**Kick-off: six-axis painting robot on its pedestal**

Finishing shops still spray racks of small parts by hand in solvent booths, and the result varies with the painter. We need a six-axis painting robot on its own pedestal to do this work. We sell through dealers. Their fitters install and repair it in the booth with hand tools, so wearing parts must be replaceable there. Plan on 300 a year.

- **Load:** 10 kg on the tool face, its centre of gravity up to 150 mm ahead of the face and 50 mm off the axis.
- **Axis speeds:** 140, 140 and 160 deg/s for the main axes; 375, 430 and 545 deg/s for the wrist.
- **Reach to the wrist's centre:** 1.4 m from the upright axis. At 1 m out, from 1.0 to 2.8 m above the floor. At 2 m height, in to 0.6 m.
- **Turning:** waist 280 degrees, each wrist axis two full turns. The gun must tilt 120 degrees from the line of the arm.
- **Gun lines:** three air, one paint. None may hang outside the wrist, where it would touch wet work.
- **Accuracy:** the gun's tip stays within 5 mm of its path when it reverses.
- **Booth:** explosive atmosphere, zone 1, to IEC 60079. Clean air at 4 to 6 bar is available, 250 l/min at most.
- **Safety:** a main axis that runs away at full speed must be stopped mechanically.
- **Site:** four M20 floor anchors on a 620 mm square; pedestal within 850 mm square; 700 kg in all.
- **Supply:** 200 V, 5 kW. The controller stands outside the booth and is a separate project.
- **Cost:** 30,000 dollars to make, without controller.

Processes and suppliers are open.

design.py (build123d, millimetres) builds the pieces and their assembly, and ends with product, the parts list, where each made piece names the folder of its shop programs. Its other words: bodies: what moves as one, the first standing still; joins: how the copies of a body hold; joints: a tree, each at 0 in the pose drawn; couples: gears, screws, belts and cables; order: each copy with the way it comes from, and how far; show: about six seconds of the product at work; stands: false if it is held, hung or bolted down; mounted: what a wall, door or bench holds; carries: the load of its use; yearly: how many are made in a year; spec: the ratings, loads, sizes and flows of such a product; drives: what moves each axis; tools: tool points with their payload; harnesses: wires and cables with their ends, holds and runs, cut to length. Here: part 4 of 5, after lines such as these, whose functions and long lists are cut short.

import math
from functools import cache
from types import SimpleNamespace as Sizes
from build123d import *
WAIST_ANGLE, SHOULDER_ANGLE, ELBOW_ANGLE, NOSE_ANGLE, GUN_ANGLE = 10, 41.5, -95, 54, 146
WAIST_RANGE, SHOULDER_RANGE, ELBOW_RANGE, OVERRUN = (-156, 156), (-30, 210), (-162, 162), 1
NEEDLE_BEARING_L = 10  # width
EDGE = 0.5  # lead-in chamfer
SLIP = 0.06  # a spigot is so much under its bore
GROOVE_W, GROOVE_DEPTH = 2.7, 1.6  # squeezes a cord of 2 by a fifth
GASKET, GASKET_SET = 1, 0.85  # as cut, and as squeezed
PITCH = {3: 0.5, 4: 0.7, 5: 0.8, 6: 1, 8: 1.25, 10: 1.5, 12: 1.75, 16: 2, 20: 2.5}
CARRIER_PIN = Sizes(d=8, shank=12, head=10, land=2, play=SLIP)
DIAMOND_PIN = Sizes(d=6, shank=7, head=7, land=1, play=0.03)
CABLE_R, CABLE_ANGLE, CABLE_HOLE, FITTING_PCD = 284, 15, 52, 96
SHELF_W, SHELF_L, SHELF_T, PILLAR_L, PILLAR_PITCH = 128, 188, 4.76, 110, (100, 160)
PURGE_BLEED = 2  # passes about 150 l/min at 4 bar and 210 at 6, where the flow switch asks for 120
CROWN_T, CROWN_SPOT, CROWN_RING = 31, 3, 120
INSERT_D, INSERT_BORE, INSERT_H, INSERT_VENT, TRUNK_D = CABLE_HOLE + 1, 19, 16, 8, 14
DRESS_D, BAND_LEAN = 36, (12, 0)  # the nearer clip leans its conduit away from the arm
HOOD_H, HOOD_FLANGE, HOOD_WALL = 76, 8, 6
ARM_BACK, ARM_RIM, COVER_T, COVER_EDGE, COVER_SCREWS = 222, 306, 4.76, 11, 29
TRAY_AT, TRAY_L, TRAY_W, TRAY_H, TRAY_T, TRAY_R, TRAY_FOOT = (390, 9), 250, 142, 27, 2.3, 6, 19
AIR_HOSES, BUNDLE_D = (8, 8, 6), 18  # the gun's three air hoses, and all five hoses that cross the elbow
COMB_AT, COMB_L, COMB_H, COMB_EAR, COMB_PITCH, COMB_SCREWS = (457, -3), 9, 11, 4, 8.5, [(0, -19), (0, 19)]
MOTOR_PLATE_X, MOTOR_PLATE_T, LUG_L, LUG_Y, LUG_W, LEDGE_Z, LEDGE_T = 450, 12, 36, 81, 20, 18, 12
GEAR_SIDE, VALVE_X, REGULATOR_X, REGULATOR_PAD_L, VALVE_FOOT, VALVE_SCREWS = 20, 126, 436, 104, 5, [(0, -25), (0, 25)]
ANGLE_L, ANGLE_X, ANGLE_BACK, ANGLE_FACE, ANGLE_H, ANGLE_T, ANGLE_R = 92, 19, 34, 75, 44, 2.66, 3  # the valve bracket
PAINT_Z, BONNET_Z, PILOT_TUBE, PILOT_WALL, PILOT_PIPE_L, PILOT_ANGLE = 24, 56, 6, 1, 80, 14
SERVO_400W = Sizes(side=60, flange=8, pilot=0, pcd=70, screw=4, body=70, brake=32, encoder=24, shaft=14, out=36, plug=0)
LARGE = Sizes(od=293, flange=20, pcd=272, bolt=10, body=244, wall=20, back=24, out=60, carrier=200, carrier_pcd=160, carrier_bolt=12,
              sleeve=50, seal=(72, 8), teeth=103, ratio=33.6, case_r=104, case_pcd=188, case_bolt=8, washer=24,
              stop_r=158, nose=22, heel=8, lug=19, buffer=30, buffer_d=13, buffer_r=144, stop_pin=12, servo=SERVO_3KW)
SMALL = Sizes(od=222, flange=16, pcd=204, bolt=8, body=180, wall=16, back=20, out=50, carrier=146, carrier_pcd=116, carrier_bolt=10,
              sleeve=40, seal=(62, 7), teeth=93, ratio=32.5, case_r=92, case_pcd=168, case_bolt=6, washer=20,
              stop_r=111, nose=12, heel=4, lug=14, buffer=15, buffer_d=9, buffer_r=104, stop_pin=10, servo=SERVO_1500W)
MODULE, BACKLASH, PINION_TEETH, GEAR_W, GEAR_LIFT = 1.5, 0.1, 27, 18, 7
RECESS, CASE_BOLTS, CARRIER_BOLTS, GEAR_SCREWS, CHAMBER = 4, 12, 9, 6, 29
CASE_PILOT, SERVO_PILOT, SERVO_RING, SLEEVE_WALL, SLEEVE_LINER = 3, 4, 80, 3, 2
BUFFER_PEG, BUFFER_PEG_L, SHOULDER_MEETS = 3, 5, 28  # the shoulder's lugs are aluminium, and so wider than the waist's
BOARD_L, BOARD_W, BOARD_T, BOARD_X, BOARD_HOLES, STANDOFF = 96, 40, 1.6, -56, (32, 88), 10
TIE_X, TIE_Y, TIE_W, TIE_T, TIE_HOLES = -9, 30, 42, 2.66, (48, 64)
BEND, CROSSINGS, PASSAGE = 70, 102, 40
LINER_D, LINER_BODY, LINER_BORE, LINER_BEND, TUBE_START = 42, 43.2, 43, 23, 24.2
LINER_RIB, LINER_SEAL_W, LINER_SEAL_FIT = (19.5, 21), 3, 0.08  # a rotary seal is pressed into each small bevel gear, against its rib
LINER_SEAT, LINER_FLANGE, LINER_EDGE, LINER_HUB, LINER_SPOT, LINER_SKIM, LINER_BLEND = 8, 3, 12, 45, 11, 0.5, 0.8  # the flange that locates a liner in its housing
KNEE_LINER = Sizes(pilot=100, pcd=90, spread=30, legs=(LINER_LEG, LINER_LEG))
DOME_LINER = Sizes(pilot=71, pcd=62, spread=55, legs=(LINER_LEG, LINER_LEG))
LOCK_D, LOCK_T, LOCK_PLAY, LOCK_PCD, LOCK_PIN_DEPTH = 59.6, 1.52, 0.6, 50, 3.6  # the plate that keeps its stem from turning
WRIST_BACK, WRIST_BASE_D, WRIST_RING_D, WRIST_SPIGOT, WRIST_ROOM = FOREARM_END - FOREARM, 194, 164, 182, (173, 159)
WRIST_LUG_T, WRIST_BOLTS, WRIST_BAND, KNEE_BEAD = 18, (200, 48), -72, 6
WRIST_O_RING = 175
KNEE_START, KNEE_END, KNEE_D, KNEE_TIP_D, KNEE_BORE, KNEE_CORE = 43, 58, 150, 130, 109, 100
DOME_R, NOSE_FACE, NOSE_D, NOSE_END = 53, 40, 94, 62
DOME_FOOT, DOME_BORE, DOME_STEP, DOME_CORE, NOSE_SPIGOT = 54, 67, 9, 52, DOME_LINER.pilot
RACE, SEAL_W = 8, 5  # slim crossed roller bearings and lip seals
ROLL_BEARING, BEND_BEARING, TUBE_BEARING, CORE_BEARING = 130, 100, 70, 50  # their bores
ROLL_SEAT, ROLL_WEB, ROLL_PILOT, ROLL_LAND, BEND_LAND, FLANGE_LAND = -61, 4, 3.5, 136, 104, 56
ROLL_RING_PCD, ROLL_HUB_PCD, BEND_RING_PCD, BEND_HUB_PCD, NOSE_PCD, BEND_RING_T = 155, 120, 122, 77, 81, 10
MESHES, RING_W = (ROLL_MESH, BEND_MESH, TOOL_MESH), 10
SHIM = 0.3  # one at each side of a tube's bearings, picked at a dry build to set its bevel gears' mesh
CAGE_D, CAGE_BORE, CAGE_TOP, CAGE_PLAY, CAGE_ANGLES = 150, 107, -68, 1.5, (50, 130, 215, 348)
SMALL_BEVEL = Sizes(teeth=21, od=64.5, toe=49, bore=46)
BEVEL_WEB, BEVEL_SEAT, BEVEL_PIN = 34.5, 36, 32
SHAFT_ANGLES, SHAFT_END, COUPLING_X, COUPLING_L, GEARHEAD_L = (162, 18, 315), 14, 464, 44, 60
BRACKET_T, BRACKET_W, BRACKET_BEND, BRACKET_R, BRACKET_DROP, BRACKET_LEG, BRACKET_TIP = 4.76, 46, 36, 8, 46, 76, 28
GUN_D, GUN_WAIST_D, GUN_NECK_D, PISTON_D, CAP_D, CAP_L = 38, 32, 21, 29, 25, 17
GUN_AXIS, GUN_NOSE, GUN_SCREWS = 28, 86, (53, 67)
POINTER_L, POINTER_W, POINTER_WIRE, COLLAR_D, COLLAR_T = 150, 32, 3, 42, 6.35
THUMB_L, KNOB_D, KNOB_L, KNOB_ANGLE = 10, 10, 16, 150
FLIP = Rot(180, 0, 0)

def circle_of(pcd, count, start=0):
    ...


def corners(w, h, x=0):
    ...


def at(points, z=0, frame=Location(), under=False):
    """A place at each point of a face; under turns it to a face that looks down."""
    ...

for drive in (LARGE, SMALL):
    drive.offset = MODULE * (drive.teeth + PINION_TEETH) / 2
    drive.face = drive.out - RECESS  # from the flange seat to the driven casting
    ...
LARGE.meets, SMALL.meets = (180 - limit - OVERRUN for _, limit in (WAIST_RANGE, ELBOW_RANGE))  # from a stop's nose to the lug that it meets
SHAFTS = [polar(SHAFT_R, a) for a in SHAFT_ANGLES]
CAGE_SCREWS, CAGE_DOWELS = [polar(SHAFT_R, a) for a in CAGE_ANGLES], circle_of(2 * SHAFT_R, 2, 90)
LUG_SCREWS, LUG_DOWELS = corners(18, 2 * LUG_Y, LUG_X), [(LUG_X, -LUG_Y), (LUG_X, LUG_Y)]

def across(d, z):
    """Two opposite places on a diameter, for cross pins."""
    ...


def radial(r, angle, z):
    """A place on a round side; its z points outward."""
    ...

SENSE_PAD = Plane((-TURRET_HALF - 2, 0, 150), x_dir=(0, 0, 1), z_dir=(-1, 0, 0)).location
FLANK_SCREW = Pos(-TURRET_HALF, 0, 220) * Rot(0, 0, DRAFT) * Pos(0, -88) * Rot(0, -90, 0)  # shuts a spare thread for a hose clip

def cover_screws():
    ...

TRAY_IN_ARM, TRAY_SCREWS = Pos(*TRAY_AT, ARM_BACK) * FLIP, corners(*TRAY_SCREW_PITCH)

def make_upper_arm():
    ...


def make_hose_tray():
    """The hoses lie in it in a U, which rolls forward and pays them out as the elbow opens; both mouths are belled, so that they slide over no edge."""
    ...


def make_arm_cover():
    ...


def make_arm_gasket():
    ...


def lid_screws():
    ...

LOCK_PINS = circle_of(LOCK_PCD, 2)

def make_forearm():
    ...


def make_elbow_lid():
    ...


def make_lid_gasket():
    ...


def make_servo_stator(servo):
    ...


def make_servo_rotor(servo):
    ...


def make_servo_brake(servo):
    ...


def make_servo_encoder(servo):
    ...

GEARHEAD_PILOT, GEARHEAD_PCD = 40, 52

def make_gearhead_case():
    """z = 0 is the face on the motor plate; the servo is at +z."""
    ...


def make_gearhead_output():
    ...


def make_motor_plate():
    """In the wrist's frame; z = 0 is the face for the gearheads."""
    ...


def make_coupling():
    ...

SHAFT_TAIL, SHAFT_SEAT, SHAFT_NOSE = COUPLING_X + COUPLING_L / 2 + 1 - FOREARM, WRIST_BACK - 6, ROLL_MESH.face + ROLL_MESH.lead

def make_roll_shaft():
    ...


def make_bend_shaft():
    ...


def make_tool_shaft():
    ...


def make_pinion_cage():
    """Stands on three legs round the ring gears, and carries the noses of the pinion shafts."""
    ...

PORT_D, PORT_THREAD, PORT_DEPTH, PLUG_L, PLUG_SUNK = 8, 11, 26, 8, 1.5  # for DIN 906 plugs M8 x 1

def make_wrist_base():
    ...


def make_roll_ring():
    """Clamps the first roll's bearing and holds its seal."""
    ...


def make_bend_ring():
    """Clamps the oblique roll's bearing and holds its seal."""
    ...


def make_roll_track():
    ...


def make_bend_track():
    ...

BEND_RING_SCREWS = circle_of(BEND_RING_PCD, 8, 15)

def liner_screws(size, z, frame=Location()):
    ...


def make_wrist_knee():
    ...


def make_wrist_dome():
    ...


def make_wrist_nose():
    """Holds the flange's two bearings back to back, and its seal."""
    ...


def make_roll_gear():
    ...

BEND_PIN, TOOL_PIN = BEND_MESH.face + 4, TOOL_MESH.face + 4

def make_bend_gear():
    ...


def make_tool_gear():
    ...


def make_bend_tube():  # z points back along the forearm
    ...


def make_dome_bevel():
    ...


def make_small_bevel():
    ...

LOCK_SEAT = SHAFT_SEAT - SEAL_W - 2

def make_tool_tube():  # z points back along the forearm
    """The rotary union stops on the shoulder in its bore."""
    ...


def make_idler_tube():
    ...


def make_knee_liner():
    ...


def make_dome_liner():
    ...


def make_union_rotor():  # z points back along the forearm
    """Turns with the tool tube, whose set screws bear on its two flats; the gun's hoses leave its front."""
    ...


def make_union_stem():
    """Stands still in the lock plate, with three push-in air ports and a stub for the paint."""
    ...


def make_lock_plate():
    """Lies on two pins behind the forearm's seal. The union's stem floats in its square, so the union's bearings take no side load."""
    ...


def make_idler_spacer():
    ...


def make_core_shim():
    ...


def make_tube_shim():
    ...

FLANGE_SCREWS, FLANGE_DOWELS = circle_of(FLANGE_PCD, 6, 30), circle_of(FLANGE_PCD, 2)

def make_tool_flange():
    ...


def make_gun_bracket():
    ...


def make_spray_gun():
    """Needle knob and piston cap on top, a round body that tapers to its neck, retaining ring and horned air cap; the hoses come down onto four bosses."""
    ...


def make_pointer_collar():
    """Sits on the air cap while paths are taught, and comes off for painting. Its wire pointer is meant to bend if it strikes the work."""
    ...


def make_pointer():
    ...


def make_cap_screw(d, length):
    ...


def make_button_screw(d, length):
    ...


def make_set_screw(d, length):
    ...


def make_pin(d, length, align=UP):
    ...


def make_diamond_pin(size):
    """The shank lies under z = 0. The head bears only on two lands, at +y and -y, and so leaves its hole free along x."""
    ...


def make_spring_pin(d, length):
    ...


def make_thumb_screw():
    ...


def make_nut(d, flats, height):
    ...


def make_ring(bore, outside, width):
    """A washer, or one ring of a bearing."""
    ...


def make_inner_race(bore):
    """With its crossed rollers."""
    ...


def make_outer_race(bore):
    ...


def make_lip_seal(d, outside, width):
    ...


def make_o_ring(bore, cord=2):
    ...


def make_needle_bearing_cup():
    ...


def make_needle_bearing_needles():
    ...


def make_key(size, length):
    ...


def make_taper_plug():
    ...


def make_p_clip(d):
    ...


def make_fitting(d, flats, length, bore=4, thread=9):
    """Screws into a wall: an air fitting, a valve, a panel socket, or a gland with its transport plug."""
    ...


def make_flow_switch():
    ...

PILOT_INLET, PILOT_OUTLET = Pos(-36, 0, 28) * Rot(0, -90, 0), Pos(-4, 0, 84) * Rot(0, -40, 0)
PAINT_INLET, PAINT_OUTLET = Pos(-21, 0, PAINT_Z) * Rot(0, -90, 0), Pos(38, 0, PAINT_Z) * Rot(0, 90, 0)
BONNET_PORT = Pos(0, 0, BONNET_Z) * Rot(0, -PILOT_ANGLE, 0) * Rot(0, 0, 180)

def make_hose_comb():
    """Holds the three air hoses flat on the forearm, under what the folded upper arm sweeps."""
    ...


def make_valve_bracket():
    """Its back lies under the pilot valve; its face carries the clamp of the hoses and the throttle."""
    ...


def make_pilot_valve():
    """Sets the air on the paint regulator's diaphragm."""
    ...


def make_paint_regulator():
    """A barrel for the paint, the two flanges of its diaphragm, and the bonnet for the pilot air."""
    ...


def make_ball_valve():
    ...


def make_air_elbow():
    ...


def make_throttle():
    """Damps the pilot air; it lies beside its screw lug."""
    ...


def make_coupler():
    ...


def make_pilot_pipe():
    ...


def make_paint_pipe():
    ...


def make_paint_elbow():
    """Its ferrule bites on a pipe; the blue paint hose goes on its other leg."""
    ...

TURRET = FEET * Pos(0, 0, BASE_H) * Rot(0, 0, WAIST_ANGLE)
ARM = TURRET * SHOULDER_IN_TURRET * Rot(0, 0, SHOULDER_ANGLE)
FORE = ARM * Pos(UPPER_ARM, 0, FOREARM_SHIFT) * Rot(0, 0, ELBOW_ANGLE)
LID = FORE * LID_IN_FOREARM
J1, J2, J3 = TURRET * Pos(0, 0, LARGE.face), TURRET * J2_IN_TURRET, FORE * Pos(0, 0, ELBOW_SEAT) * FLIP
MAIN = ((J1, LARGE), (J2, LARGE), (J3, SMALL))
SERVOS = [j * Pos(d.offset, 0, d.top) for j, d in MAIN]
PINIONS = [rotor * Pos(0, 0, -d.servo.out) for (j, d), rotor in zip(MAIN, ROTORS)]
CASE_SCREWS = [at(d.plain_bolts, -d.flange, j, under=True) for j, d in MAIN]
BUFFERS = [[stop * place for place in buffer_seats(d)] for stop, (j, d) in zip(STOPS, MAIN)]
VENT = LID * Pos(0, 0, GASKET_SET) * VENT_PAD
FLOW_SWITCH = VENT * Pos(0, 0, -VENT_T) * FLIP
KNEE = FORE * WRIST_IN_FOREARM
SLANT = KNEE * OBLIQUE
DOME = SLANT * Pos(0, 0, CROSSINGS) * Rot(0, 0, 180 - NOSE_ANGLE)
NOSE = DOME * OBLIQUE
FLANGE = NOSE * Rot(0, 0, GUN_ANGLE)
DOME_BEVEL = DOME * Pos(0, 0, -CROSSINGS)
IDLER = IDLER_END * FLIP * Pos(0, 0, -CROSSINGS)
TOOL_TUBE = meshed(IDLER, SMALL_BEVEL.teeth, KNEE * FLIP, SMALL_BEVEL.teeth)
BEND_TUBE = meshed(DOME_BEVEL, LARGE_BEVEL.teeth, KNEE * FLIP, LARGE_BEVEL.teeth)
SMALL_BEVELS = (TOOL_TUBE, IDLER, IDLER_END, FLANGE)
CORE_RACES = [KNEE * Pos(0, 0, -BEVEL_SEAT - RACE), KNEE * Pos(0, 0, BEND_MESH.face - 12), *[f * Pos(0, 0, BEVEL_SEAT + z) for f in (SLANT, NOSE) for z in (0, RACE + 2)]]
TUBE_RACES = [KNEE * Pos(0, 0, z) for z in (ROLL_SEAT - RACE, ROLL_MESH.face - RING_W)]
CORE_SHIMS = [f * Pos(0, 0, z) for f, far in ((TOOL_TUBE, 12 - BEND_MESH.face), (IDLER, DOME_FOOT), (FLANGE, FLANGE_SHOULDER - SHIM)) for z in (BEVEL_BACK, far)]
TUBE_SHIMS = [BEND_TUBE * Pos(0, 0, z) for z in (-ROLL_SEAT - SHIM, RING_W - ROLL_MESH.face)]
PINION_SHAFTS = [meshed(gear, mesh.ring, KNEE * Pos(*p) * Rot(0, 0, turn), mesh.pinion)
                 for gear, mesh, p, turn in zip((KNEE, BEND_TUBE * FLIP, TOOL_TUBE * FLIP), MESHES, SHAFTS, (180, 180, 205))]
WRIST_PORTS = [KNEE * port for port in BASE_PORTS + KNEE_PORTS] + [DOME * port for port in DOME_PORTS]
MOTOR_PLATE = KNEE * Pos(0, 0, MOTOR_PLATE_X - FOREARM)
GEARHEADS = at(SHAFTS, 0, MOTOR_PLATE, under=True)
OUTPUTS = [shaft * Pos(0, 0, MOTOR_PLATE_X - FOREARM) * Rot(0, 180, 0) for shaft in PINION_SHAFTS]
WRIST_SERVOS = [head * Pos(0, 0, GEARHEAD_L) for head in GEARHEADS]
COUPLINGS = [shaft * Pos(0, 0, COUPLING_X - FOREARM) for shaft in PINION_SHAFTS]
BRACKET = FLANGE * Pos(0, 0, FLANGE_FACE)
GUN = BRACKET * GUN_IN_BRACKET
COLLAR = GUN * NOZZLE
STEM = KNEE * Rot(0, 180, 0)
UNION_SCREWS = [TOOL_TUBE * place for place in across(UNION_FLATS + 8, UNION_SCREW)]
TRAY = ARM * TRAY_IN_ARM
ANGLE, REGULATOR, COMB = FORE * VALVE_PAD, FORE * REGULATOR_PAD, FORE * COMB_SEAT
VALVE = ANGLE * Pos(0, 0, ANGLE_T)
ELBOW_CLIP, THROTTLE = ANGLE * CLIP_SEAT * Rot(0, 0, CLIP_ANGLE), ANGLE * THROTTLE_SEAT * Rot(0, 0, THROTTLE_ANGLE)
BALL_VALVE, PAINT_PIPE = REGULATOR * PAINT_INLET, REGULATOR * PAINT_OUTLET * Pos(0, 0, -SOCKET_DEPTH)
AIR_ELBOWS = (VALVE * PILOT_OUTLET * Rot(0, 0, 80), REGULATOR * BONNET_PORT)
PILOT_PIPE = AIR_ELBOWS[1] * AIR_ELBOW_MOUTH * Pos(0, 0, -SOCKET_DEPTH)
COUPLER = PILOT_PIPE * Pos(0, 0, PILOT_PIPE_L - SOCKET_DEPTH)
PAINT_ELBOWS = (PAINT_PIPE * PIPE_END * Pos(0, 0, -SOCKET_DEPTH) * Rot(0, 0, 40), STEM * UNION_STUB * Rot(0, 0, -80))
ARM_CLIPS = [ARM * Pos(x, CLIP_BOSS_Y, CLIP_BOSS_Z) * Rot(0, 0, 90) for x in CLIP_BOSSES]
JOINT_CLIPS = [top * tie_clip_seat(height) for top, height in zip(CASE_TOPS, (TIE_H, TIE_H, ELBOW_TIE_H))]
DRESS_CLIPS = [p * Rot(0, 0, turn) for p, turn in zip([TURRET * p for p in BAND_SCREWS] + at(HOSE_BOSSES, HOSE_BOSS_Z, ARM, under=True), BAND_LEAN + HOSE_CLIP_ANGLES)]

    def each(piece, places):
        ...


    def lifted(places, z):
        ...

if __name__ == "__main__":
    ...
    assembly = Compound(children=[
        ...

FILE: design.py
        TURRET * FLANK_SCREW * make_cap_screw(6, 10),  # Flank screw-1
        TURRET * SENSE_PAD * make_fitting(10, 14, 20),  # Purge fitting-1

        ARM * make_upper_arm(),  # Upper arm-1
        ARM * Pos(0, 0, ARM_RIM) * make_arm_gasket(),  # Arm gasket-1
        ARM * Pos(0, 0, ARM_RIM + GASKET_SET) * make_arm_cover(),  # Arm cover-1
        *each(make_button_screw(6, 16), at(cover_screws(), ARM_RIM + GASKET_SET + COVER_T, ARM)),  # Cover screw
        JOINT_CLIPS[0] * make_p_clip(INSERT_BORE),  # Waist clip-1
        *each(make_p_clip(TRUNK_D), ARM_CLIPS + JOINT_CLIPS[1:]),  # Harness clip
        *each(make_p_clip(DRESS_D), DRESS_CLIPS),  # Hose clip
        *each(make_cap_screw(6, 12), lifted([*ARM_CLIPS, *DRESS_CLIPS, *JOINT_CLIPS, ELBOW_CLIP], 2)),  # Clip screw
        *each(make_nut(6, 10, 5.2), [place * FLIP for place in lifted(JOINT_CLIPS, -TIE_T) + lifted([ELBOW_CLIP], -ANGLE_T)]),  # Clip nut
        TRAY * make_hose_tray(),  # Hose tray-1
        *each(make_button_screw(4, 6), at(TRAY_SCREWS, TRAY_T, TRAY)),  # Tray screw

        FORE * make_forearm(),  # Forearm-1
        LID * make_lid_gasket(),  # Lid gasket-1
        LID * Pos(0, 0, GASKET_SET) * make_elbow_lid(),  # Elbow lid-1
        *each(make_cap_screw(5, 16), at(lid_screws(), GASKET_SET + HOOD_FLANGE, LID)),  # Lid screw
        VENT * make_fitting(20, 24, 18, 10, 22),  # Purge exhaust valve-1
        FLOW_SWITCH * make_flow_switch(),  # Flow switch-1
        COMB * make_hose_comb(),  # Hose comb-1
        *each(make_button_screw(4, 10), at(COMB_SCREWS, COMB_EAR, COMB)),  # Comb screw
        ANGLE * make_valve_bracket(),  # Valve bracket-1
        ELBOW_CLIP * make_p_clip(BUNDLE_D),  # Elbow clip-1
        THROTTLE * make_throttle(),  # Throttle-1
        THROTTLE * Pos(0, 0, 4) * make_button_screw(4, 8),  # Throttle screw-1
        VALVE * make_pilot_valve(),  # Pilot valve-1
        REGULATOR * make_paint_regulator(),  # Paint regulator-1
        *each(make_cap_screw(5, 16), at(VALVE_SCREWS, VALVE_FOOT, VALVE) + at(VALVE_SCREWS, VALVE_FOOT, REGULATOR)),  # Regulator screw
        BALL_VALVE * make_ball_valve(),  # Ball valve-1
        *each(make_air_elbow(), AIR_ELBOWS),  # Air elbow
        PILOT_PIPE * make_pilot_pipe(),  # Pilot pipe-1
        COUPLER * make_coupler(),  # Air coupler-1
        PAINT_PIPE * make_paint_pipe(),  # Paint pipe-1
        *each(make_paint_elbow(), PAINT_ELBOWS),  # Paint elbow
        MOTOR_PLATE * make_motor_plate(),  # Motor plate-1
        *each(make_cap_screw(6, 22), at(LUG_SCREWS, LEDGE_Z - 12, FORE, under=True)),  # Motor plate screw
        *each(make_pin(6, 14), at(LUG_DOWELS[:1], LEDGE_Z - 7, FORE)),  # Motor plate dowel
        *each(make_gearhead_case(), GEARHEADS),  # Gearhead case
        *each(make_gearhead_output(), OUTPUTS),  # Gearhead output
        *each(make_servo_stator(SERVO_400W), WRIST_SERVOS),  # Wrist servo stator
        *each(make_servo_rotor(SERVO_400W), WRIST_SERVOS),  # Wrist servo rotor
        *each(make_servo_brake(SERVO_400W), WRIST_SERVOS),  # Wrist servo brake
        *each(make_servo_encoder(SERVO_400W), WRIST_SERVOS),  # Wrist servo encoder
        *each(make_cap_screw(5, 20), [p for x, y in SHAFTS for p in at(circle_of(GEARHEAD_PCD, 4, 45), MOTOR_PLATE_T, MOTOR_PLATE * Pos(x, y))]),  # Gearhead screw
        *each(make_coupling(), COUPLINGS),  # Coupling
        *each(make_key(5, 16), [o * Pos(0, SHAFT_END / 2, -25) for o in OUTPUTS] + [s * Pos(0, SHAFT_END / 2, SHAFT_TAIL + 10) for s in PINION_SHAFTS]),  # Shaft key
        PINION_SHAFTS[0] * make_roll_shaft(),  # Roll shaft-1
        PINION_SHAFTS[1] * make_bend_shaft(),  # Bend shaft-1
        PINION_SHAFTS[2] * make_tool_shaft(),  # Tool shaft-1
        *each(make_ring(17, 21.2, 7), at(SHAFTS, SHAFT_SEAT - 7, KNEE)),  # Shaft bearing inner ring
        *each(make_ring(21.3, 30, 7), at(SHAFTS, SHAFT_SEAT - 7, KNEE)),  # Shaft bearing outer ring
        KNEE * make_pinion_cage(),  # Pinion cage-1
        *each(make_pin(6, 14), at(CAGE_DOWELS[:1], SHAFT_SEAT - 7, KNEE)),  # Cage dowel
        *each(make_diamond_pin(DIAMOND_PIN), [p * Rot(0, 0, 90) for p in at(LUG_DOWELS[1:], LEDGE_Z, FORE, under=True) + at(CAGE_DOWELS[1:], SHAFT_SEAT, KNEE)]),  # Diamond dowel
        *each(make_cap_screw(6, 70), at(CAGE_SCREWS, CAGE_TOP - NEEDLE_BEARING_L, KNEE)),  # Cage screw
        *each(make_needle_bearing_cup(), at(SHAFTS, CAGE_TOP - NEEDLE_BEARING_L, KNEE)),  # Needle bearing cup
        *each(make_needle_bearing_needles(), at(SHAFTS, CAGE_TOP - NEEDLE_BEARING_L, KNEE)),  # Needle bearing needles
        KNEE * Pos(0, 0, LOCK_SEAT) * make_lock_plate(),  # Lock plate-1
        *each(make_spring_pin(3, 5), at(LOCK_PINS, LOCK_SEAT - LOCK_PIN_DEPTH, KNEE)),  # Lock pin
        STEM * make_union_stem(),  # Union stem-1
        TOOL_TUBE * make_union_rotor(),  # Union rotor-1
        *each(make_set_screw(4, 4), UNION_SCREWS),  # Union screw
        KNEE * Pos(0, 0, LOCK_SEAT + LOCK_T) * make_lip_seal(CORE_BEARING, CORE_BEARING + 10, SEAL_W),  # Tube seal-1

        KNEE * Pos(0, 0, SHAFT_SEAT - GROOVE_DEPTH / 2) * make_o_ring(WRIST_O_RING),  # Wrist O-ring-1
        KNEE * make_wrist_base(),  # Wrist base-1
        *each(make_cap_screw(8, 30), at(corners(*WRIST_BOLTS), WRIST_BACK + WRIST_LUG_T, KNEE)),  # Wrist screw
        KNEE * Pos(0, 0, ROLL_SEAT) * make_outer_race(ROLL_BEARING),  # Roll bearing outer ring-1
        KNEE * Pos(0, 0, ROLL_SEAT) * make_inner_race(ROLL_BEARING),  # Roll bearing inner ring-1
        KNEE * Pos(0, 0, ROLL_SEAT + RACE) * make_roll_ring(),  # Roll ring-1
        *each(make_cap_screw(3, 10), at(circle_of(ROLL_RING_PCD, 8, 22.5), ROLL_SEAT + 2 * RACE - 3.5, KNEE)),  # Roll ring screw
        KNEE * Pos(0, 0, ROLL_SEAT + 2 * RACE) * FLIP * make_lip_seal(ROLL_LAND, ROLL_LAND + 10, SEAL_W),  # Roll seal-1
        KNEE * make_wrist_knee(),  # Wrist knee-1
        KNEE * Pos(0, 0, ROLL_SEAT + RACE) * make_roll_track(),  # Roll seal track-1
        KNEE * make_roll_gear(),  # Roll gear-1
        *each(make_button_screw(4, 12), at(circle_of(ROLL_HUB_PCD, 8, 22.5), ROLL_SEAT - ROLL_WEB, KNEE, under=True)),  # Roll gear screw
        *each(make_outer_race(TUBE_BEARING), TUBE_RACES),  # Tube bearing outer ring
        *each(make_inner_race(TUBE_BEARING), TUBE_RACES),  # Tube bearing inner ring
        BEND_TUBE * make_bend_tube(),  # Bend tube-1
        BEND_TUBE * FLIP * make_bend_gear(),  # Bend gear-1
        *each(make_spring_pin(4, 8), [BEND_TUBE * p for p in across(63, -BEND_PIN)]),  # Bend gear pin
        TOOL_TUBE * make_tool_tube(),  # Tool tube-1
        TOOL_TUBE * FLIP * make_tool_gear(),  # Tool gear-1
        *each(make_small_bevel(), SMALL_BEVELS),  # Small bevel gear
        *each(make_pin(3, 8), [f * p for f in SMALL_BEVELS for p in across(PASSAGE, BEVEL_PIN)] + [TOOL_TUBE * p for p in across(LINER_BORE, -TOOL_PIN)]),  # Cross pin
        SLANT * make_knee_liner(),  # Knee liner-1
        NOSE * make_dome_liner(),  # Dome liner-1
        *each(make_button_screw(4, 10), liner_screws(KNEE_LINER, LINER_FLANGE, SLANT) + liner_screws(DOME_LINER, LINER_FLANGE, NOSE)),  # Liner screw
        *each(make_lip_seal(LINER_D, SMALL_BEVEL.bore + LINER_SEAL_FIT, LINER_SEAL_W), [f * Pos(0, 0, LINER_RIB[1] + LINER_SEAL_W) * FLIP for f in SMALL_BEVELS]),  # Liner seal
        *each(make_core_shim(), CORE_SHIMS),  # Core shim
        *each(make_tube_shim(), TUBE_SHIMS),  # Tube shim
        *each(make_outer_race(CORE_BEARING), CORE_RACES),  # Core bearing outer ring
        *each(make_inner_race(CORE_BEARING), CORE_RACES),  # Core bearing inner ring
        SLANT * Pos(0, 0, KNEE_END - RACE) * make_outer_race(BEND_BEARING),  # Bend bearing outer ring-1
        SLANT * Pos(0, 0, KNEE_END - RACE) * make_inner_race(BEND_BEARING),  # Bend bearing inner ring-1
        SLANT * Pos(0, 0, KNEE_END) * make_bend_ring(),  # Bend ring-1
        *each(make_cap_screw(3, 16), at(BEND_RING_SCREWS, KNEE_END + BEND_RING_T, SLANT)),  # Bend ring screw
        SLANT * Pos(0, 0, KNEE_END + BEND_RING_T) * FLIP * make_lip_seal(BEND_LAND, BEND_LAND + 10, SEAL_W),  # Bend seal-1
        DOME * make_wrist_dome(),  # Wrist dome-1
        DOME_BEVEL * Pos(0, 0, KNEE_END) * make_bend_track(),  # Bend seal track-1
        DOME_BEVEL * make_dome_bevel(),  # Dome bevel gear-1
        *each(make_cap_screw(4, 20), at(circle_of(BEND_HUB_PCD, 8, 22.5), BEVEL_WEB + 6, DOME_BEVEL, under=True)),  # Dome screw
        IDLER * make_idler_tube(),  # Idler tube-1
        IDLER * Pos(0, 0, DOME_FOOT + SHIM) * make_idler_spacer(),  # Idler spacer-1
        NOSE * make_wrist_nose(),  # Wrist nose-1
        *each(make_cap_screw(4, 25), at(circle_of(NOSE_PCD, 4, 45), NOSE_END - 4.5, NOSE)),  # Nose screw
        NOSE * Pos(0, 0, NOSE_END - EDGE) * FLIP * make_lip_seal(FLANGE_LAND, FLANGE_LAND + 10, SEAL_W),  # Flange seal-1
        FLANGE * make_tool_flange(),  # Tool flange-1
        *each(make_taper_plug(), lifted(WRIST_PORTS, -PLUG_SUNK)),  # Wrist plug

        *each(make_pin(6, 10), at(FLANGE_DOWELS, -7, BRACKET)),  # Flange dowel
        BRACKET * make_gun_bracket(),  # Gun bracket-1
        *each(make_button_screw(6, 12), at(FLANGE_SCREWS, BRACKET_T, BRACKET)),  # Flange screw
        *each(make_button_screw(6, 12), at([(x, 0) for x in GUN_SCREWS], -BRACKET_T, GUN, under=True)),  # Gun screw
        GUN * make_spray_gun(),  # Spray gun-1
        COLLAR * make_pointer_collar(),  # Pointer collar-1
        COLLAR * radial((CAP_D - SLIP) / 2 + THUMB_L, KNOB_ANGLE, COLLAR_T / 2) * make_thumb_screw(),  # Collar screw-1
        COLLAR * make_pointer(),  # Pointer-1
    ])


# ---------------------------------------------------------------- product

def point(frame, x=0, y=0, z=0):
    return [round(v, 3) for v in (frame * Pos(x, y, z)).position]


def way(frame, x=0, y=0, z=0):
    return [round(v, 6) for v in (frame * Pos(x, y, z)).position - frame.position]


def some(name, first, last=None):
    return [f"{name}-{k}" for k in range(first, (last or first) + 1)]


def batch(name, n, count):
    """The copies of the n-th set of count."""
    return some(name, (n - 1) * count + 1, n * count)


def races(name, n=1):
    return [f"{name} bearing outer ring-{n}", f"{name} bearing inner ring-{n}"]


def put(copies, frame=Location(), z=1, travel=80):
    return {"put": [copies] if isinstance(copies, str) else copies, "from": way(frame, z=z), "travel": travel}


def put_along(copies, frame, *moves):
    return {"put": [copies] if isinstance(copies, str) else copies, "path": [way(frame, *move) for move in moves]}


def group(name, first, *steps):
    return {"group": name, "steps": [{"put": [first] if isinstance(first, str) else first}, *steps]}


def threads(places, d, depth, male=False, pitch=None):
    return [{"male": male, "d": d, "pitch": pitch or PITCH[d], "from": point(p), "to": point(p, z=-depth)} for p in places]


def made(material, finish, *names):
    return {name: {"folder": name.lower().replace(" ", "_"), "material": material, "finish": finish} for name in names}


def unit(name, material, finish, grams, **more):
    return {"bought": name, "material": material, "finish": finish, "grams": grams, **more}


def reducer_pieces(size, drive, name, grams):
    holes = (threads(at(drive.case_bolts, drive.back), drive.case_bolt, 16),
             threads(at(drive.carrier_bolts, -drive.out, under=True), drive.carrier_bolt, 24) + threads(at(drive.sleeve_screws, 10 - drive.out, under=True), 4, 10)
             + threads(at([drive.drain], -drive.out, under=True), 10, 12, pitch=1),
             threads(at(drive.gear_screws, drive.back + GEAR_LIFT + 3), 5, 14))
    return {f"{size} reducer {part}": unit(name, "alloy steel 42CrMo4", finish, g, threads=t)
            for part, finish, g, t in zip(("case", "carrier", "input"), ("blackened steel", "ground steel", "ground steel"), grams, holes)}


def servo_pieces(size, name, grams):
    return {f"{size} servo {part}": unit(name, "steel", finish, g)
            for part, finish, g in zip(("stator", "rotor", "brake", "encoder"), ("black paint", "bright steel", "black paint", "#c0281e plastic"), grams)}


def bearing_pieces(name, bore, grams):
    return {f"{name} bearing {ring} ring": unit(f"slim crossed roller bearing {bore} x {bore + 2 * RACE} x {RACE}", "bearing steel", "ground steel", grams / 2) for ring in ("outer", "inner")}


def seal_piece(d, outside, width, grams):  # the wrist's slim seals are cut to size by the seal maker
    return unit(f"rotary shaft seal {d} x {outside} x {width}, type A, FKM", "rubber FKM", "black rubber", grams)


def servo(size, n):
    return [f"{size} servo {part}-{n}" for part in ("stator", "brake", "encoder", "rotor")]


CAST, BLASTED = "#9b9b97 paint", "#c6c4c0 paint"
# The short names leave out that reducer, carrier and stop screws are class 12.9, carrier washers hardened, outside screws A2-70, O-rings FKM and the 6903 sealed (2RS),
# and that every thread is set with locking compound, which also seals those that pass through a wall
STANDARD = {
    "ISO4762": {"Socket screw": "M4x10", "Conduit screw": "M6x16", "Large reducer screw": "M10x35", "Large carrier screw": "M12x45", "Large gear case screw": "M8x65",
                "Large servo screw": "M8x25", "Large stop bolt": "M10x40", "Small reducer screw": "M8x30", "Small carrier screw": "M10x50",
                "Small gear case screw": "M6x60", "Small servo screw": "M6x20", "Small stop bolt": "M8x35", "Sleeve screw": "M4x12",
                "Centre gear screw": "M5x20", "Tie bracket screw": "M5x12", "Board screw": "M3x8", "Mount screw": "M3x8", "Hood screw": "M5x16", "Clip screw": "M6x12", "Lid screw": "M5x16",
                "Regulator screw": "M5x16", "Motor plate screw": "M6x22", "Gearhead screw": "M5x20", "Wrist screw": "M8x30", "Roll ring screw": "M3x10",
                "Bend ring screw": "M3x16", "Dome screw": "M4x20", "Nose screw": "M4x25", "Cage screw": "M6x70", "Neck screw": "M6x10", "Flank screw": "M6x10",
                "Connector plate screw": "M6x12", "Battery screw": "M5x10", "Pot screw": "M5x16"},
    "ISO7380": {"Door screw": "M5x8", "Roll gear screw": "M4x12", "Liner screw": "M4x10", "Turret plate screw": "M5x16", "Witness screw": "M4x10", "Cover screw": "M6x16", "Flange screw": "M6x12", "Gun screw": "M6x12",
                "Tray screw": "M4x6", "Throttle screw": "M4x8", "Comb screw": "M4x10"},
    "ISO4026": {"Set screw": "M5x6", "Union screw": "M4x4"},
    "ISO2338": {"Cage dowel": "6x14", "Motor plate dowel": "6x14", "Flange dowel": "6x10", "Cross pin": "3x8"},
    "ISO4032": {"Levelling nut": "M16", "Foot nut": "M20", "Clip nut": "M6"},
    "ISO7089": {"Large carrier washer": "M12", "Small carrier washer": "M10", "Levelling washer": "M16", "Foot washer": "M20"},
    "ROD": {"Levelling stud": "M16x100", "Foot stud": "M20x80"},
    "BEARING": {"Shaft bearing inner ring": "6903", "Shaft bearing outer ring": "6903"},
    "ORING": {"Crown O-ring": f"{CROWN_RING}x2", "Wrist O-ring": f"{WRIST_O_RING}x2", "Mouth O-ring": "56x2", "Servo O-ring": f"{SERVO_RING}x2",
              "Large case O-ring": "165x2", "Large carrier O-ring": "186x2", "Small case O-ring": "153x2", "Small carrier O-ring": "132x2",
              "Large sleeve O-ring": "55x2", "Small sleeve O-ring": "45x2"},
}
OUTSIDE = [f"{name} screw" for name in ("Door", "Turret plate", "Witness", "Cover", "Flange", "Gun", "Conduit", "Hood", "Clip", "Lid", "Regulator", "Wrist",
                                        "Roll ring", "Bend ring", "Nose", "Neck", "Flank", "Pot", "Tray", "Throttle", "Comb")]

PIECES = {
    **made("mild steel S235", "#bdb8a9 paint", "Pedestal foot", "Pedestal wall", "Pedestal back", "Pedestal top", "Pedestal door"),
    **made("mild steel S235", "#b4b6b4 paint", "Adapter plate"),
    **made("ductile iron", CAST, "Base"),
    **made("aluminium A356", CAST, "Turret", "Turret hood", "Upper arm", "Forearm", "Elbow lid", "Wrist base", "Wrist knee", "Wrist dome", "Connector pot"),  # the foundry treats them to T6
    **made("aluminium A356", "aluminium", "Large gear case", "Small gear case"),
    **made("aluminium 5052-H32", BLASTED, "Arm cover"),
    **made("aluminium 5052-H32", CAST, "Turret plate", "Gun bracket"),
    **made("HDPE", "#9b9b97 plastic", "Hose tray"),  # an antistatic grade
    **made("aluminium 6061-T6", CAST, "Roll ring", "Bend ring", "Wrist nose"),
    **made("aluminium 6061-T6", "aluminium", "Motor plate", "Conduit mouth", "Idler spacer", "Pinion cage", "Large buffer", "Small buffer"),
    **made("aluminium 5052-H32", "aluminium", "Connector plate"),
    **made("PA12", "white plastic", "Large sleeve liner", "Small sleeve liner"),
    **made("PA12", "#a8a8a4 plastic", "Hose comb"),
    **made("PA6", "blue plastic", "Pilot pipe"),
    **made("stainless steel 316", "stainless steel", "Paint pipe"),
    **made("FR4", "green plastic", "Encoder board"),
    **made("rubber FKM", "black rubber", "Hood gasket", "Arm gasket", "Lid gasket", "Pot gasket"),
    **made("case-hardening steel 16MnCr5", "bright steel", "Roll shaft", "Bend shaft", "Tool shaft"),
    **made("stainless steel 420", "ground steel", "Roll seal track", "Bend seal track", "Knee liner", "Dome liner"),
    **made("alloy steel 42CrMo4", "bright steel", "Large centre gear", "Small centre gear", "Servo pinion", "Roll gear", "Bend gear",
           "Tool gear", "Bend tube", "Dome bevel gear", "Small bevel gear", "Tool tube", "Idler tube"),
    **made("steel C45", "bright steel", "Large cable sleeve", "Small cable sleeve", "Coupling"),
    **made("ductile iron", "blackened steel", "Large stop"),
    **made("alloy steel 42CrMo4", "blackened steel", "Small stop"),  # the foundry quenches and tempers it
    **made("stainless steel 304", "stainless steel", "Tie bracket", "Elbow tie bracket", "Witness strip", "Tool flange", "Pointer collar", "Pointer", "Core shim", "Tube shim",
           "Valve bracket", "Lock plate"),
    **{name: {"bought": f"{norm} {size}", **({"finish": "stainless steel"} if name in OUTSIDE else {})} for norm, sizes in STANDARD.items() for name, size in sizes.items()},
    **reducer_pieces("Large", LARGE, "hollow cycloidal reducer size 155C, 33.6:1, 1470 N m, with main bearings and seal", (19000, 16800, 1200)),
    **reducer_pieces("Small", SMALL, "hollow cycloidal reducer size 50C, 32.5:1, 490 N m, with main bearings and seal", (7600, 6400, 600)),
    **servo_pieces("Large", "AC servo motor 200 V 3 kW, 14.3 N m, flange 130, with shaft oil seal, 24 V brake and absolute encoder", (8200, 3600, 2300, 400)),
    **servo_pieces("Small", "AC servo motor 200 V 1.5 kW, 4.9 N m, flange 100, with shaft oil seal, 24 V brake and absolute encoder", (3000, 1400, 1300, 300)),
    **servo_pieces("Wrist", WRIST_UNIT := "AC servo motor 200 V 400 W, 1.27 N m, with 24 V brake, absolute encoder and planetary gearbox 16:1", (650, 300, 450, 100)),
    "Gearhead case": unit(WRIST_UNIT, "steel", "blackened steel", 750, threads=threads(at(circle_of(GEARHEAD_PCD, 4, 45), under=True), 5, 10)),
    "Gearhead output": unit(WRIST_UNIT, "steel", "bright steel", 240),
    **bearing_pieces("Roll", ROLL_BEARING, 205), **bearing_pieces("Bend", BEND_BEARING, 163), **bearing_pieces("Tube", TUBE_BEARING, 108), **bearing_pieces("Core", CORE_BEARING, 84),

    "Large sleeve seal": seal_piece(LARGE.sleeve, *LARGE.seal, 37), "Small sleeve seal": seal_piece(SMALL.sleeve, *SMALL.seal, 28),
    "Roll seal": seal_piece(ROLL_LAND, ROLL_LAND + 10, SEAL_W, 22), "Bend seal": seal_piece(BEND_LAND, BEND_LAND + 10, SEAL_W, 17),
    "Flange seal": seal_piece(FLANGE_LAND, FLANGE_LAND + 10, SEAL_W, 10), "Tube seal": seal_piece(CORE_BEARING, CORE_BEARING + 10, SEAL_W, 9),
    "Liner seal": unit(f"spring-energised rotary lip seal {LINER_D} x {SMALL_BEVEL.bore} x {LINER_SEAL_W}, carbon-filled PTFE", "PTFE", "black plastic", 1.2),
    "Pinion key": unit("round-ended feather key 6 x 6 x 25", "steel C45", "bright steel", 6.7),
    "Shaft key": unit("round-ended feather key 5 x 5 x 16", "steel C45", "bright steel", 2.9),
    **{name: unit("screw plug DIN908 M10x1, steel, hexagon socket 5", "mild steel S235", "zinc steel", 7.3, threads=threads([Location()], 10, 8, True, 1)) for name in ("Grease plug", "Drain plug")},
    "Wrist plug": unit("taper screw plug DIN906 M8x1, steel, hexagon socket 4", "mild steel S235", "zinc steel", 2.7, threads=threads([Location()], PORT_D, PLUG_L, True, 1)),
    **{f"Needle bearing {part}": unit("drawn cup needle bearing HK1010, 10 x 14 x 10", "bearing steel", "bright steel", grams) for part, grams in (("cup", 2.25), ("needles", 1.84))},
    **{name: unit(f"hardened diamond dowel pin {pin.d} p6 x {pin.shank + pin.head}, steel, head ground to {pin.d - pin.play:g}", "bearing steel", "ground steel", grams)
       for name, pin, grams in (("Carrier dowel", CARRIER_PIN, 7.3), ("Diamond dowel", DIAMOND_PIN, 2.4))},
    **{name: unit(f"hardened dowel pin {drive.stop_pin} m6 x {2 * drive.stop_pin_depth}, steel, ISO 8734", "bearing steel", "ground steel", grams)
       for name, drive, grams in (("Stop dowel", LARGE, 28), ("Elbow stop dowel", SMALL, 14.6))},
    "Bend gear pin": unit("slotted spring pin ISO 8752 4 x 8, heavy duty", "spring steel", "oiled spring steel", 0.47),
    "Lock pin": unit("slotted spring pin ISO 8752 3 x 5, heavy duty", "spring steel", "oiled spring steel", 0.17),
    "Collar screw": unit(f"knurled thumb screw M3 x {THUMB_L} with a tall head {KNOB_D} x {KNOB_L}", "stainless steel 304", "stainless steel", 10, threads=threads([Location()], 3, THUMB_L, True)),
    "Pillar": unit(f"male-female hexagon standoff M6 x {PILLAR_L} + 10, 10 across flats", "zinc steel", "zinc steel", 74,
                   threads=threads([Location()], 6, 10, True) + threads([Pos(0, 0, PILLAR_L)], 6, 11)),
    "Standoff": unit("brass board pillar M3 x 10 with stud", "brass", "brass", 2.2,
                     threads=threads([Location()], 3, 6, True) + threads([Pos(0, 0, STANDOFF)], 3, 7)),
    "Harness clip": unit(f"cushioned loop clamp {TRUNK_D} mm for an M6 screw", "zinc steel", "zinc steel", 10),
    "Waist clip": unit(f"cushioned loop clamp {INSERT_BORE} mm for an M6 screw", "zinc steel", "zinc steel", 12),
    "Elbow clip": unit(f"cushioned loop clamp {BUNDLE_D} mm for an M6 screw", "stainless steel 304", "stainless steel", 12),
    "Hose clip": unit(f"P-clip {DRESS_D} mm, band 15 wide, nylon, M6", "PA6", "white plastic", 6),
    "Earth screw": unit("serrated lock screw M6 x 10, zinc steel", "zinc steel", "zinc steel", 5, threads=threads([Location()], 6, 10, True)),
    "Tie mount": unit("self-adhesive cable tie mount 28 x 28, with two screw holes", "ABS", "black plastic", 3),
    "Conduit": unit("ribbed flexible conduit hose 72 x 60, polyurethane", "TPU", "#77766f plastic", 420),
    "Conduit cuff": unit("conduit cuff 72", "rubber NBR", "black rubber", 35),
    "Conduit elbow": unit("flanged conduit elbow 72, 90 degrees", "PA6", "#b9bab4 plastic", 230),
    "Sealing insert": unit(f"flanged multi-hole gland insert {CABLE_HOLE}, 1 x {INSERT_BORE} and 3 x {INSERT_VENT}", "rubber NBR", "black rubber", 33),
    "Conduit clamp": unit("worm-drive hose clamp DIN 3017, 60 to 80, band 12", "stainless steel 304", "stainless steel", 36),
    "Power socket": unit("heavy-duty bulkhead socket, size 24, 500 V, modules with 14 spring contacts of 40 A for 6 mm2 and 24 of 16 A", "aluminium", "grey paint", 340),
    "Signal socket": unit("heavy-duty bulkhead socket, size 10, screened, 24 spring contacts of 10 A", "aluminium", "grey paint", 170),
    "Switch socket": unit("M12 panel socket, 4 spring contacts and screen, M16x1.5, blue for intrinsically safe circuits", "brass", "blue plastic", 30, threads=threads([Location()], 16, 9, True, 1.5)),
    **{f"{size} gland": unit(f"Ex e brass cable gland M{d} x 1.5, IP68, with its sealing plug", "brass", "nickel", grams, threads=threads([Location()], d, 9, True, 1.5))
       for size, d, grams in (("Large", 32, 110), ("Small", 20, 42))},
    "Battery box": unit("encoder battery box with a 3.6 V 8.5 Ah primary cell ER26500, fuse, diode and JST XH socket", "ABS", "black plastic", 85),
    "Purge inlet": unit(f"bulkhead push-in fitting M10x1 for 8 mm tube, with a {PURGE_BLEED} mm bleed", "brass", "nickel", 22, threads=threads([Location()], 10, 9, True, 1)),
    "Flow switch": unit("air flow switch 120 l/min, M20x1.5, NAMUR, intrinsically safe, M8 socket", "PBT-GF30", "black plastic", 55, threads=threads([FLIP], 20, 11, pitch=1.5)),
    "Purge fitting": unit("bulkhead push-in fitting M10x1 for 6 mm tube", "brass", "nickel", 22, threads=threads([Location()], 10, 9, True, 1)),
    "Purge exhaust valve": unit("purge relief valve M20x1.5, 20 mbar, with spark arrestor", "brass", "nickel", 75, threads=threads([Location()], 20, 22, True, 1.5)),
    "Pressure switch": unit("differential pressure switch 250 Pa, NAMUR, intrinsically safe, M8 socket", "PBT-GF30", "black plastic", 90),
    "Pilot valve": unit("miniature precision air regulator, 0.2 to 6 bar, push-in inlet 4, outlet M5", "aluminium", "dark grey paint", 210, threads=threads([PILOT_OUTLET], 5, 6)),
    "Paint regulator": unit("air-piloted paint pressure regulator, 10 bar, inlet M10x1, compression outlet 1/4 inch", "stainless steel 316", "stainless steel", 300,
                            threads=threads([BONNET_PORT], 5, 6) + threads([PAINT_INLET], 10, 9, pitch=1)),
    "Ball valve": unit("mini ball valve M10x1 for 6 mm hose, 16 bar, PTFE seats, with lever", "stainless steel 316", "stainless steel", 105, threads=threads([Location()], 10, 8, True, 1)),
    "Air elbow": unit(f"push-in swivel elbow M5 for {PILOT_TUBE} mm tube", "PBT-GF30", "blue plastic", 5, threads=threads([Location()], 5, 4, True)),
    "Throttle": unit(f"in-line push-in throttle for {PILOT_TUBE} mm tube, with screw lug", "PBT-GF30", "blue plastic", 12),
    "Air coupler": unit(f"push-in quick coupler for {PILOT_TUBE} mm tube", "PBT-GF30", "blue plastic", 6),
    "Paint elbow": unit("compression elbow, 1/4 inch pipe to 10 mm hose", "stainless steel 316", "stainless steel", 26),
    **{f"Union {part}": unit("four-way rotary union 43 x 80 for paint and air, 10 bar, 4 mm ways, PTFE seals, on ball bearings", "stainless steel 316", "stainless steel", grams)
       for part, grams in (("stem", 230), ("rotor", 480))},
    "Spray gun": unit("compact automatic air spray gun, 1.1 nozzle", "stainless steel 316", "stainless steel", 480,
                      threads=threads(at([(x, 0) for x in GUN_SCREWS], under=True), 6, 10)),
}

# The three main drives: joint, size, number among that size
AXES = (("waist", "Large", 1), ("shoulder", "Large", 2), ("elbow", "Small", 1))
WRIST_AXES = (("roll", "Roll"), ("bend", "Bend"), ("tool", "Tool"))
GEARHEAD_RATIO = 16
STOP_DOWELS = (*some("Stop dowel", 1, 2), "Elbow stop dowel-1")
TRUNK_HOLDS = (("Tie bracket-1", "Waist clip-1"), ("Tie bracket-2", "Harness clip-3"), ("Elbow tie bracket-1", "Harness clip-4"))


def reducer_screws(k):
    _, size, n = AXES[k - 1]
    return batch(f"{size} reducer screw", n, len(CASE_SCREWS[k - 1]))


def with_case(k):
    """What the link that holds the k-th main servo carries of that drive."""
    _, size, n = AXES[k - 1]
    return [*[f"{size} {part}-{n}" for part in ("reducer case", "case O-ring", "gear case", "sleeve seal", "stop")], *servo(size, n)[:3], *reducer_screws(k),
            *batch(f"{size} gear case screw", n, 5), *batch(f"{size} servo screw", n, 4), *batch(f"{size} stop bolt", n, 4), *batch(f"{size} buffer", n, 2), STOP_DOWELS[k - 1],
            f"Servo O-ring-{k}", f"Grease plug-{k}", *TRUNK_HOLDS[k - 1], f"Clip screw-{k + 6}", f"Clip nut-{k}", *batch("Tie bracket screw", k, 2), *batch("Board screw", k, 4),
            *(["Pressure switch-1"] if k == 1 else [f"Encoder board-{k - 1}", *batch("Standoff", k - 1, 4)])]


def with_carrier(k):
    _, size, n = AXES[k - 1]
    return [*[f"{size} {part}-{n}" for part in ("reducer carrier", "carrier O-ring", "cable sleeve", "sleeve liner", "sleeve O-ring")],
            f"Carrier dowel-{k}", f"Drain plug-{k}", *batch("Sleeve screw", k, 3), *batch(f"{size} carrier washer", n, CARRIER_BOLTS), *batch(f"{size} carrier screw", n, CARRIER_BOLTS)]


BODIES = {
    "base": ["Base-1", *with_carrier(1)],
    "turret": ["Turret-1", *with_case(1), *with_case(2), "Hood gasket-1", "Turret hood-1", *some("Hood screw", 1, 14), *some("Turret plate", 1, 2), *some("Turret plate screw", 1, 4),
               "Witness strip-1", *some("Witness screw", 1, 3), "Neck screw-1", "Flank screw-1", "Purge fitting-1", *some("Hose clip", 1, 2), *some("Clip screw", 3, 4)],
    "upper arm": ["Upper arm-1", *with_carrier(2), *with_carrier(3), "Arm gasket-1", "Arm cover-1", *some("Cover screw", 1, COVER_SCREWS), *some("Harness clip", 1, 2),
                  "Earth screw-1", *some("Tie mount", 8, 9), *some("Mount screw", 1, 4), *some("Hose clip", 3, 4), *some("Clip screw", 1, 2), *some("Clip screw", 5, 6),
                  "Hose tray-1", *some("Tray screw", 1, 4)],
    "forearm": ["Forearm-1", *some("Tie mount", 5, 7), "Lock plate-1", *some("Lock pin", 1, 2), "Union stem-1", "Valve bracket-1", "Elbow clip-1", "Clip screw-10", "Clip nut-4",
                "Throttle-1", "Throttle screw-1", "Pilot valve-1", "Ball valve-1", *some("Air elbow", 1, 2), "Pilot pipe-1", "Air coupler-1", "Paint pipe-1", *some("Paint elbow", 1, 2),
                "Hose comb-1", *some("Comb screw", 1, 2),
                *with_case(3), "Lid gasket-1", "Elbow lid-1", *some("Lid screw", 1, 16), "Paint regulator-1", *some("Regulator screw", 1, 4), "Motor plate-1",
                "Pinion cage-1", "Cage dowel-1", "Diamond dowel-2", *some("Cage screw", 1, 4), *some("Needle bearing cup", 1, 3), *some("Needle bearing needles", 1, 3), "Motor plate dowel-1", "Diamond dowel-1",
                "Purge exhaust valve-1", "Flow switch-1", "Tie mount-10", *some("Motor plate screw", 1, 4), *some("Gearhead case", 1, 3), *[c for n in (1, 2, 3) for c in servo("Wrist", n)[:3]], *some("Gearhead screw", 1, 12),
                *some("Shaft bearing outer ring", 1, 3), "Tube seal-1", "Wrist O-ring-1", "Wrist base-1", *some("Wrist screw", 1, 4), "Roll bearing outer ring-1", "Roll ring-1",
                *some("Roll ring screw", 1, 8), "Roll seal-1", *some("Wrist plug", 1, 2)],
    "wrist knee": ["Wrist knee-1", "Roll bearing inner ring-1", "Roll gear-1", *some("Roll gear screw", 1, 8), *some("Tube bearing outer ring", 1, 2), "Bend bearing outer ring-1",
                   "Bend ring-1", *some("Bend ring screw", 1, 8), "Bend seal-1", "Grease plug-4", "Wrist plug-3", "Knee liner-1", *batch("Liner screw", 1, 2), "Roll seal track-1"],
    "wrist dome": ["Wrist dome-1", "Bend bearing inner ring-1", "Dome bevel gear-1", *some("Dome screw", 1, 8), *some("Core bearing outer ring", 3, 6), "Wrist nose-1",
                   *some("Nose screw", 1, 4), "Flange seal-1", *some("Wrist plug", 4, 5), "Dome liner-1", *batch("Liner screw", 2, 2), "Bend seal track-1"],
    "flange": ["Tool flange-1", "Small bevel gear-4", *batch("Cross pin", 4, 2), *some("Core bearing inner ring", 5, 6), *some("Flange dowel", 1, 2), "Gun bracket-1", *some("Gun screw", 1, 2),
               "Liner seal-4", *some("Core shim", 5, 6), *some("Flange screw", 1, 6), "Spray gun-1", "Pointer collar-1", "Collar screw-1", "Pointer-1"],
    "idler": ["Idler tube-1", "Idler spacer-1", *some("Small bevel gear", 2, 3), *some("Cross pin", 3, 6), *some("Core bearing inner ring", 3, 4),
              *some("Liner seal", 2, 3), *some("Core shim", 3, 4)],
    "bend tube": ["Bend tube-1", "Bend gear-1", *some("Bend gear pin", 1, 2), *some("Tube bearing inner ring", 1, 2), *some("Core bearing outer ring", 1, 2), *some("Tube shim", 1, 2)],
    "tool tube": ["Tool tube-1", "Tool gear-1", "Small bevel gear-1", *batch("Cross pin", 1, 2), *batch("Cross pin", 5, 2), *some("Core bearing inner ring", 1, 2),
                  "Liner seal-1", *some("Core shim", 1, 2), "Union rotor-1", *some("Union screw", 1, 2)],
}


def hinge(name, on, moves, frame, **more):
    return {"name": name, "type": "hinge", "on": on, "moves": moves, "at": point(frame), "axis": way(frame, z=1), **more}


WRIST_RANGE = [-540, 540]
JOINTS = [
    hinge("waist", "base", "turret", TURRET, range=[limit - WAIST_ANGLE for limit in WAIST_RANGE]),
    hinge("shoulder", "turret", "upper arm", J2 * FLIP, range=[limit - SHOULDER_ANGLE for limit in SHOULDER_RANGE]),
    # folded right in, the wrist would reach the turret: the controller keeps a zone round turret and base free
    hinge("elbow", "upper arm", "forearm", J3 * FLIP, range=[limit - ELBOW_ANGLE for limit in ELBOW_RANGE]),
    hinge("roll", "forearm", "wrist knee", KNEE * Pos(0, 0, ROLL_SEAT), range=WRIST_RANGE),
    hinge("bend", "wrist knee", "wrist dome", SLANT * Pos(0, 0, DOME_FOOT), range=WRIST_RANGE),
    hinge("tool", "wrist dome", "flange", CORE_RACES[5], range=WRIST_RANGE),
    hinge("bend tube", "wrist knee", "bend tube", TUBE_RACES[0], range=WRIST_RANGE),
    hinge("idler", "wrist dome", "idler", CORE_RACES[3], range=WRIST_RANGE),
    hinge("tool tube", "bend tube", "tool tube", CORE_RACES[0], range=WRIST_RANGE),
]
COUPLES = [
    {"follows": "bend tube", "drive": "bend", "ratio": 1, "between": ["Bend tube-1", "Dome bevel gear-1"]},
    {"follows": "idler", "drive": "tool", "ratio": 1, "between": ["Small bevel gear-3", "Small bevel gear-4"]},
    {"follows": "tool tube", "drive": "idler", "ratio": 1, "between": ["Small bevel gear-1", "Small bevel gear-2"]},
]
PRESSED = [
    ("Sealing insert-1", "Conduit elbow-1"), ("Conduit-1", "Conduit elbow-1"), ("Conduit-1", "Conduit cuff-1"), ("Conduit-1", "Conduit mouth-1"),
    ("Pilot pipe-1", "Air elbow-2"), ("Pilot pipe-1", "Air coupler-1"), *[(pin, "Forearm-1") for pin in some("Lock pin", 1, 2)],
    ("Tube seal-1", "Forearm-1"), ("Roll seal-1", "Roll ring-1"), ("Bend seal-1", "Bend ring-1"), ("Flange seal-1", "Wrist nose-1"),
    *[(pin, "Tool flange-1") for pin in some("Flange dowel", 1, 2)], *[(pin, "Bend gear-1") for pin in some("Bend gear pin", 1, 2)],
    *[(pin, "Forearm-1") for pin in ("Cage dowel-1", "Motor plate dowel-1", *some("Diamond dowel", 1, 2))], *[(cup, "Pinion cage-1") for cup in some("Needle bearing cup", 1, 3)],
    *[(pin, gear) for n, gear in enumerate([*some("Small bevel gear", 1, 4), "Tool gear-1"], 1) for pin in batch("Cross pin", n, 2)], *zip(some("Liner seal", 1, 4), some("Small bevel gear", 1, 4)),
    *zip(some("Core bearing outer ring", 1, 6), ("Bend tube-1", "Bend gear-1", "Dome bevel gear-1", "Dome bevel gear-1", "Wrist nose-1", "Wrist nose-1")),
    *[(ring, "Roll gear-1") for ring in some("Tube bearing outer ring", 1, 2)],
]
FERRULES = [("Paint pipe-1", "Paint regulator-1"), ("Paint pipe-1", "Paint elbow-1"), ("Union stem-1", "Paint elbow-2")]
# Two cross pins carry the torque of each gear on the wrist's tubes and tool flange. Those of the tool train stand in reamed holes, in walls of 3 or more: at its peak of 45 N m
# they bear 140 MPa of shear and press the wall with 110. Retaining compound only takes up the slip fit, keeps the pins in and the grease out of the hose passage
PINNED_TUBES = ("Tool tube-1", "Idler tube-1", "Idler tube-1", "Tool flange-1", "Tool tube-1")
BONDED = [
    ("Bend tube-1", "Bend gear-1"), *zip(PINNED_TUBES, [*some("Small bevel gear", 1, 4), "Tool gear-1"]),
    *[(pin, hub) for n, hub in enumerate(PINNED_TUBES, 1) for pin in batch("Cross pin", n, 2)],
    ("Roll seal track-1", "Wrist knee-1"), ("Bend seal track-1", "Wrist dome-1"), ("Tie mount-7", "Forearm-1"), ("Tie mount-10", "Motor plate-1"),
    *[(mount, wall) for n, wall in enumerate(("Pedestal wall-1", "Pedestal wall-2", "Forearm-1"), 1) for mount in batch("Tie mount", n, 2)],
]
for k, ((name, size, n), (frame, drive), link) in enumerate(zip(AXES, MAIN, ("turret", "turret", "forearm")), 1):
    BODIES[f"{name} input"] = [f"{size} reducer input-{n}", f"{size} centre gear-{n}", *batch("Centre gear screw", k, GEAR_SCREWS)]
    BODIES[f"{name} rotor"] = [f"{size} servo rotor-{n}", f"Servo pinion-{k}", f"Pinion key-{k}", f"Set screw-{k}"]
    JOINTS += [hinge(f"{name} input", link, f"{name} input", frame), hinge(f"{name} rotor", link, f"{name} rotor", SERVOS[k - 1])]
    COUPLES += [{"follows": f"{name} input", "drive": name, "ratio": drive.ratio if name == "elbow" else -drive.ratio,
                 "between": [f"{size} reducer input-{n}", f"{size} reducer {'case' if k != 2 else 'carrier'}-{n}"], "unit": True},
                {"follows": f"{name} rotor", "drive": f"{name} input", "ratio": -drive.teeth / PINION_TEETH, "between": [f"Servo pinion-{k}", f"{size} centre gear-{n}"]}]
    PRESSED += [(f"{size} sleeve seal-{n}", f"{size} gear case-{n}"), (f"Carrier dowel-{k}", "Base-1" if k == 1 else "Upper arm-1"),
                (STOP_DOWELS[k - 1], f"{size} reducer case-{n}")]
    BONDED += [(f"{size} sleeve liner-{n}", f"{size} cable sleeve-{n}"), *[(buffer, f"{size} stop-{n}") for buffer in batch(f"{size} buffer", n, 2)]]
for n, ((name, piece), mesh) in enumerate(zip(WRIST_AXES, MESHES), 1):
    BODIES[f"{name} shaft"] = [f"{piece} shaft-1", f"Gearhead output-{n}", f"Coupling-{n}", f"Shaft key-{n}", f"Shaft key-{n + 3}", *some("Set screw", 2 * n + 2, 2 * n + 3), f"Shaft bearing inner ring-{n}"]
    BODIES[f"{name} rotor"] = [f"Wrist servo rotor-{n}"]
    JOINTS += [hinge(f"{name} shaft", "forearm", f"{name} shaft", PINION_SHAFTS[n - 1] * Pos(0, 0, SHAFT_SEAT)), hinge(f"{name} rotor", "forearm", f"{name} rotor", WRIST_SERVOS[n - 1] * FLIP)]
    COUPLES += [{"follows": f"{name} shaft", "drive": "roll" if n == 1 else f"{name} tube", "ratio": -mesh.ring / mesh.pinion, "between": [f"{piece} shaft-1", f"{piece} gear-1"]},
                {"follows": f"{name} rotor", "drive": f"{name} shaft", "ratio": GEARHEAD_RATIO, "between": [f"Wrist servo rotor-{n}", f"Gearhead output-{n}"], "unit": True}]
    PRESSED += [(f"Shaft bearing inner ring-{n}", f"{piece} shaft-1"), (f"Shaft bearing outer ring-{n}", "Forearm-1")]


def reducer_steps(k, *case_way):
    """Reducer and gear case of the k-th main drive go onto the link that holds them."""
    (name, size, n), (j, _) = AXES[k - 1], MAIN[k - 1]
    (bracket, clip), place = TRUNK_HOLDS[k - 1], JOINT_CLIPS[k - 1]
    board = [put("Pressure switch-1", j)] if k == 1 else [put(batch("Standoff", k - 1, 4), j), put(f"Encoder board-{k - 1}", j)]
    return [
        group(f"{name} reducer", [f"{size} reducer {part}-{n}" for part in ("case", "carrier", "input")],
              put(f"{size} centre gear-{n}", j), put(batch("Centre gear screw", k, GEAR_SCREWS), j), put([f"{size} sleeve O-ring-{n}", f"Drain plug-{k}"], j, -1),
              group(f"{name} sleeve", f"{size} cable sleeve-{n}", put(f"{size} sleeve liner-{n}", j, -1, 160)), put(f"@{name} sleeve", j, -1, 160),
              put(batch("Sleeve screw", k, 3), j, -1), put([STOP_DOWELS[k - 1], f"{size} carrier O-ring-{n}"], j, -1), put(f"{size} case O-ring-{n}", j)),
        put(f"@{name} reducer", j, -1, 200), put(reducer_screws(k), j, -1),
        put(f"{size} stop-{n}", j, -1), put(batch(f"{size} stop bolt", n, 4), j, -1),
        *[{"put": [buffer], "path": [way(place, z=BUFFER_PEG_L + 2), way(j, z=-80)]} for buffer, place in zip(batch(f"{size} buffer", n, 2), BUFFERS[k - 1])],
        group(f"{name} bracket", bracket, put(clip, place), put(f"Clip screw-{k + 6}", place), put(f"Clip nut-{k}", place, -1)),
        group(f"{name} gear case", f"{size} gear case-{n}", put(f"{size} sleeve seal-{n}", j, -1), put([f"Grease plug-{k}", f"Servo O-ring-{k}"], j), put(f"@{name} bracket", j),
              put(batch("Tie bracket screw", k, 2), j), *board, put(batch("Board screw", k, 4), j)),
        put_along(f"@{name} gear case", j, *case_way), put_along(batch(f"{size} gear case screw", n, 5), j, *([(0, 0, 220), (0, 450, 0)] if k == 1 else case_way)),
    ]


def servo_steps(k, *servo_way):
    (name, size, n), (j, _) = AXES[k - 1], MAIN[k - 1]
    return [
        group(f"{name} servo", servo(size, n), put(f"Pinion key-{k}", PINIONS[k - 1] * Rot(-90, 0, 0)), put(f"Servo pinion-{k}", j, -1),
              put(f"Set screw-{k}", PINIONS[k - 1] * Rot(90, 0, 0))),
        put_along(f"@{name} servo", j, *servo_way), put_along(batch(f"{size} servo screw", n, 4), j, *([(0, 0, 220), (-16, 0, 0), (0, 0, 30), (0, 450, 0)] if k == 1 else servo_way)),
    ]


def pin_steps(pins, frame):
    return [put(pin, frame * place, travel=30) for pin, place in zip(pins, across(0, 0))]


def bevel_steps(n):
    place = SMALL_BEVELS[n - 1]
    return [group(f"bevel {n}", f"Small bevel gear-{n}", put(f"Liner seal-{n}", place)), put(f"@bevel {n}", place, -1), *pin_steps(batch("Cross pin", n, 2), place)]


STRAIGHT = (0, 0, 450)
ORDER = [
    {"put": ["Pedestal foot-1"]}, *[put(wall) for wall in (*some("Pedestal wall", 1, 3), "Pedestal back-1")], put("Pedestal top-1"),
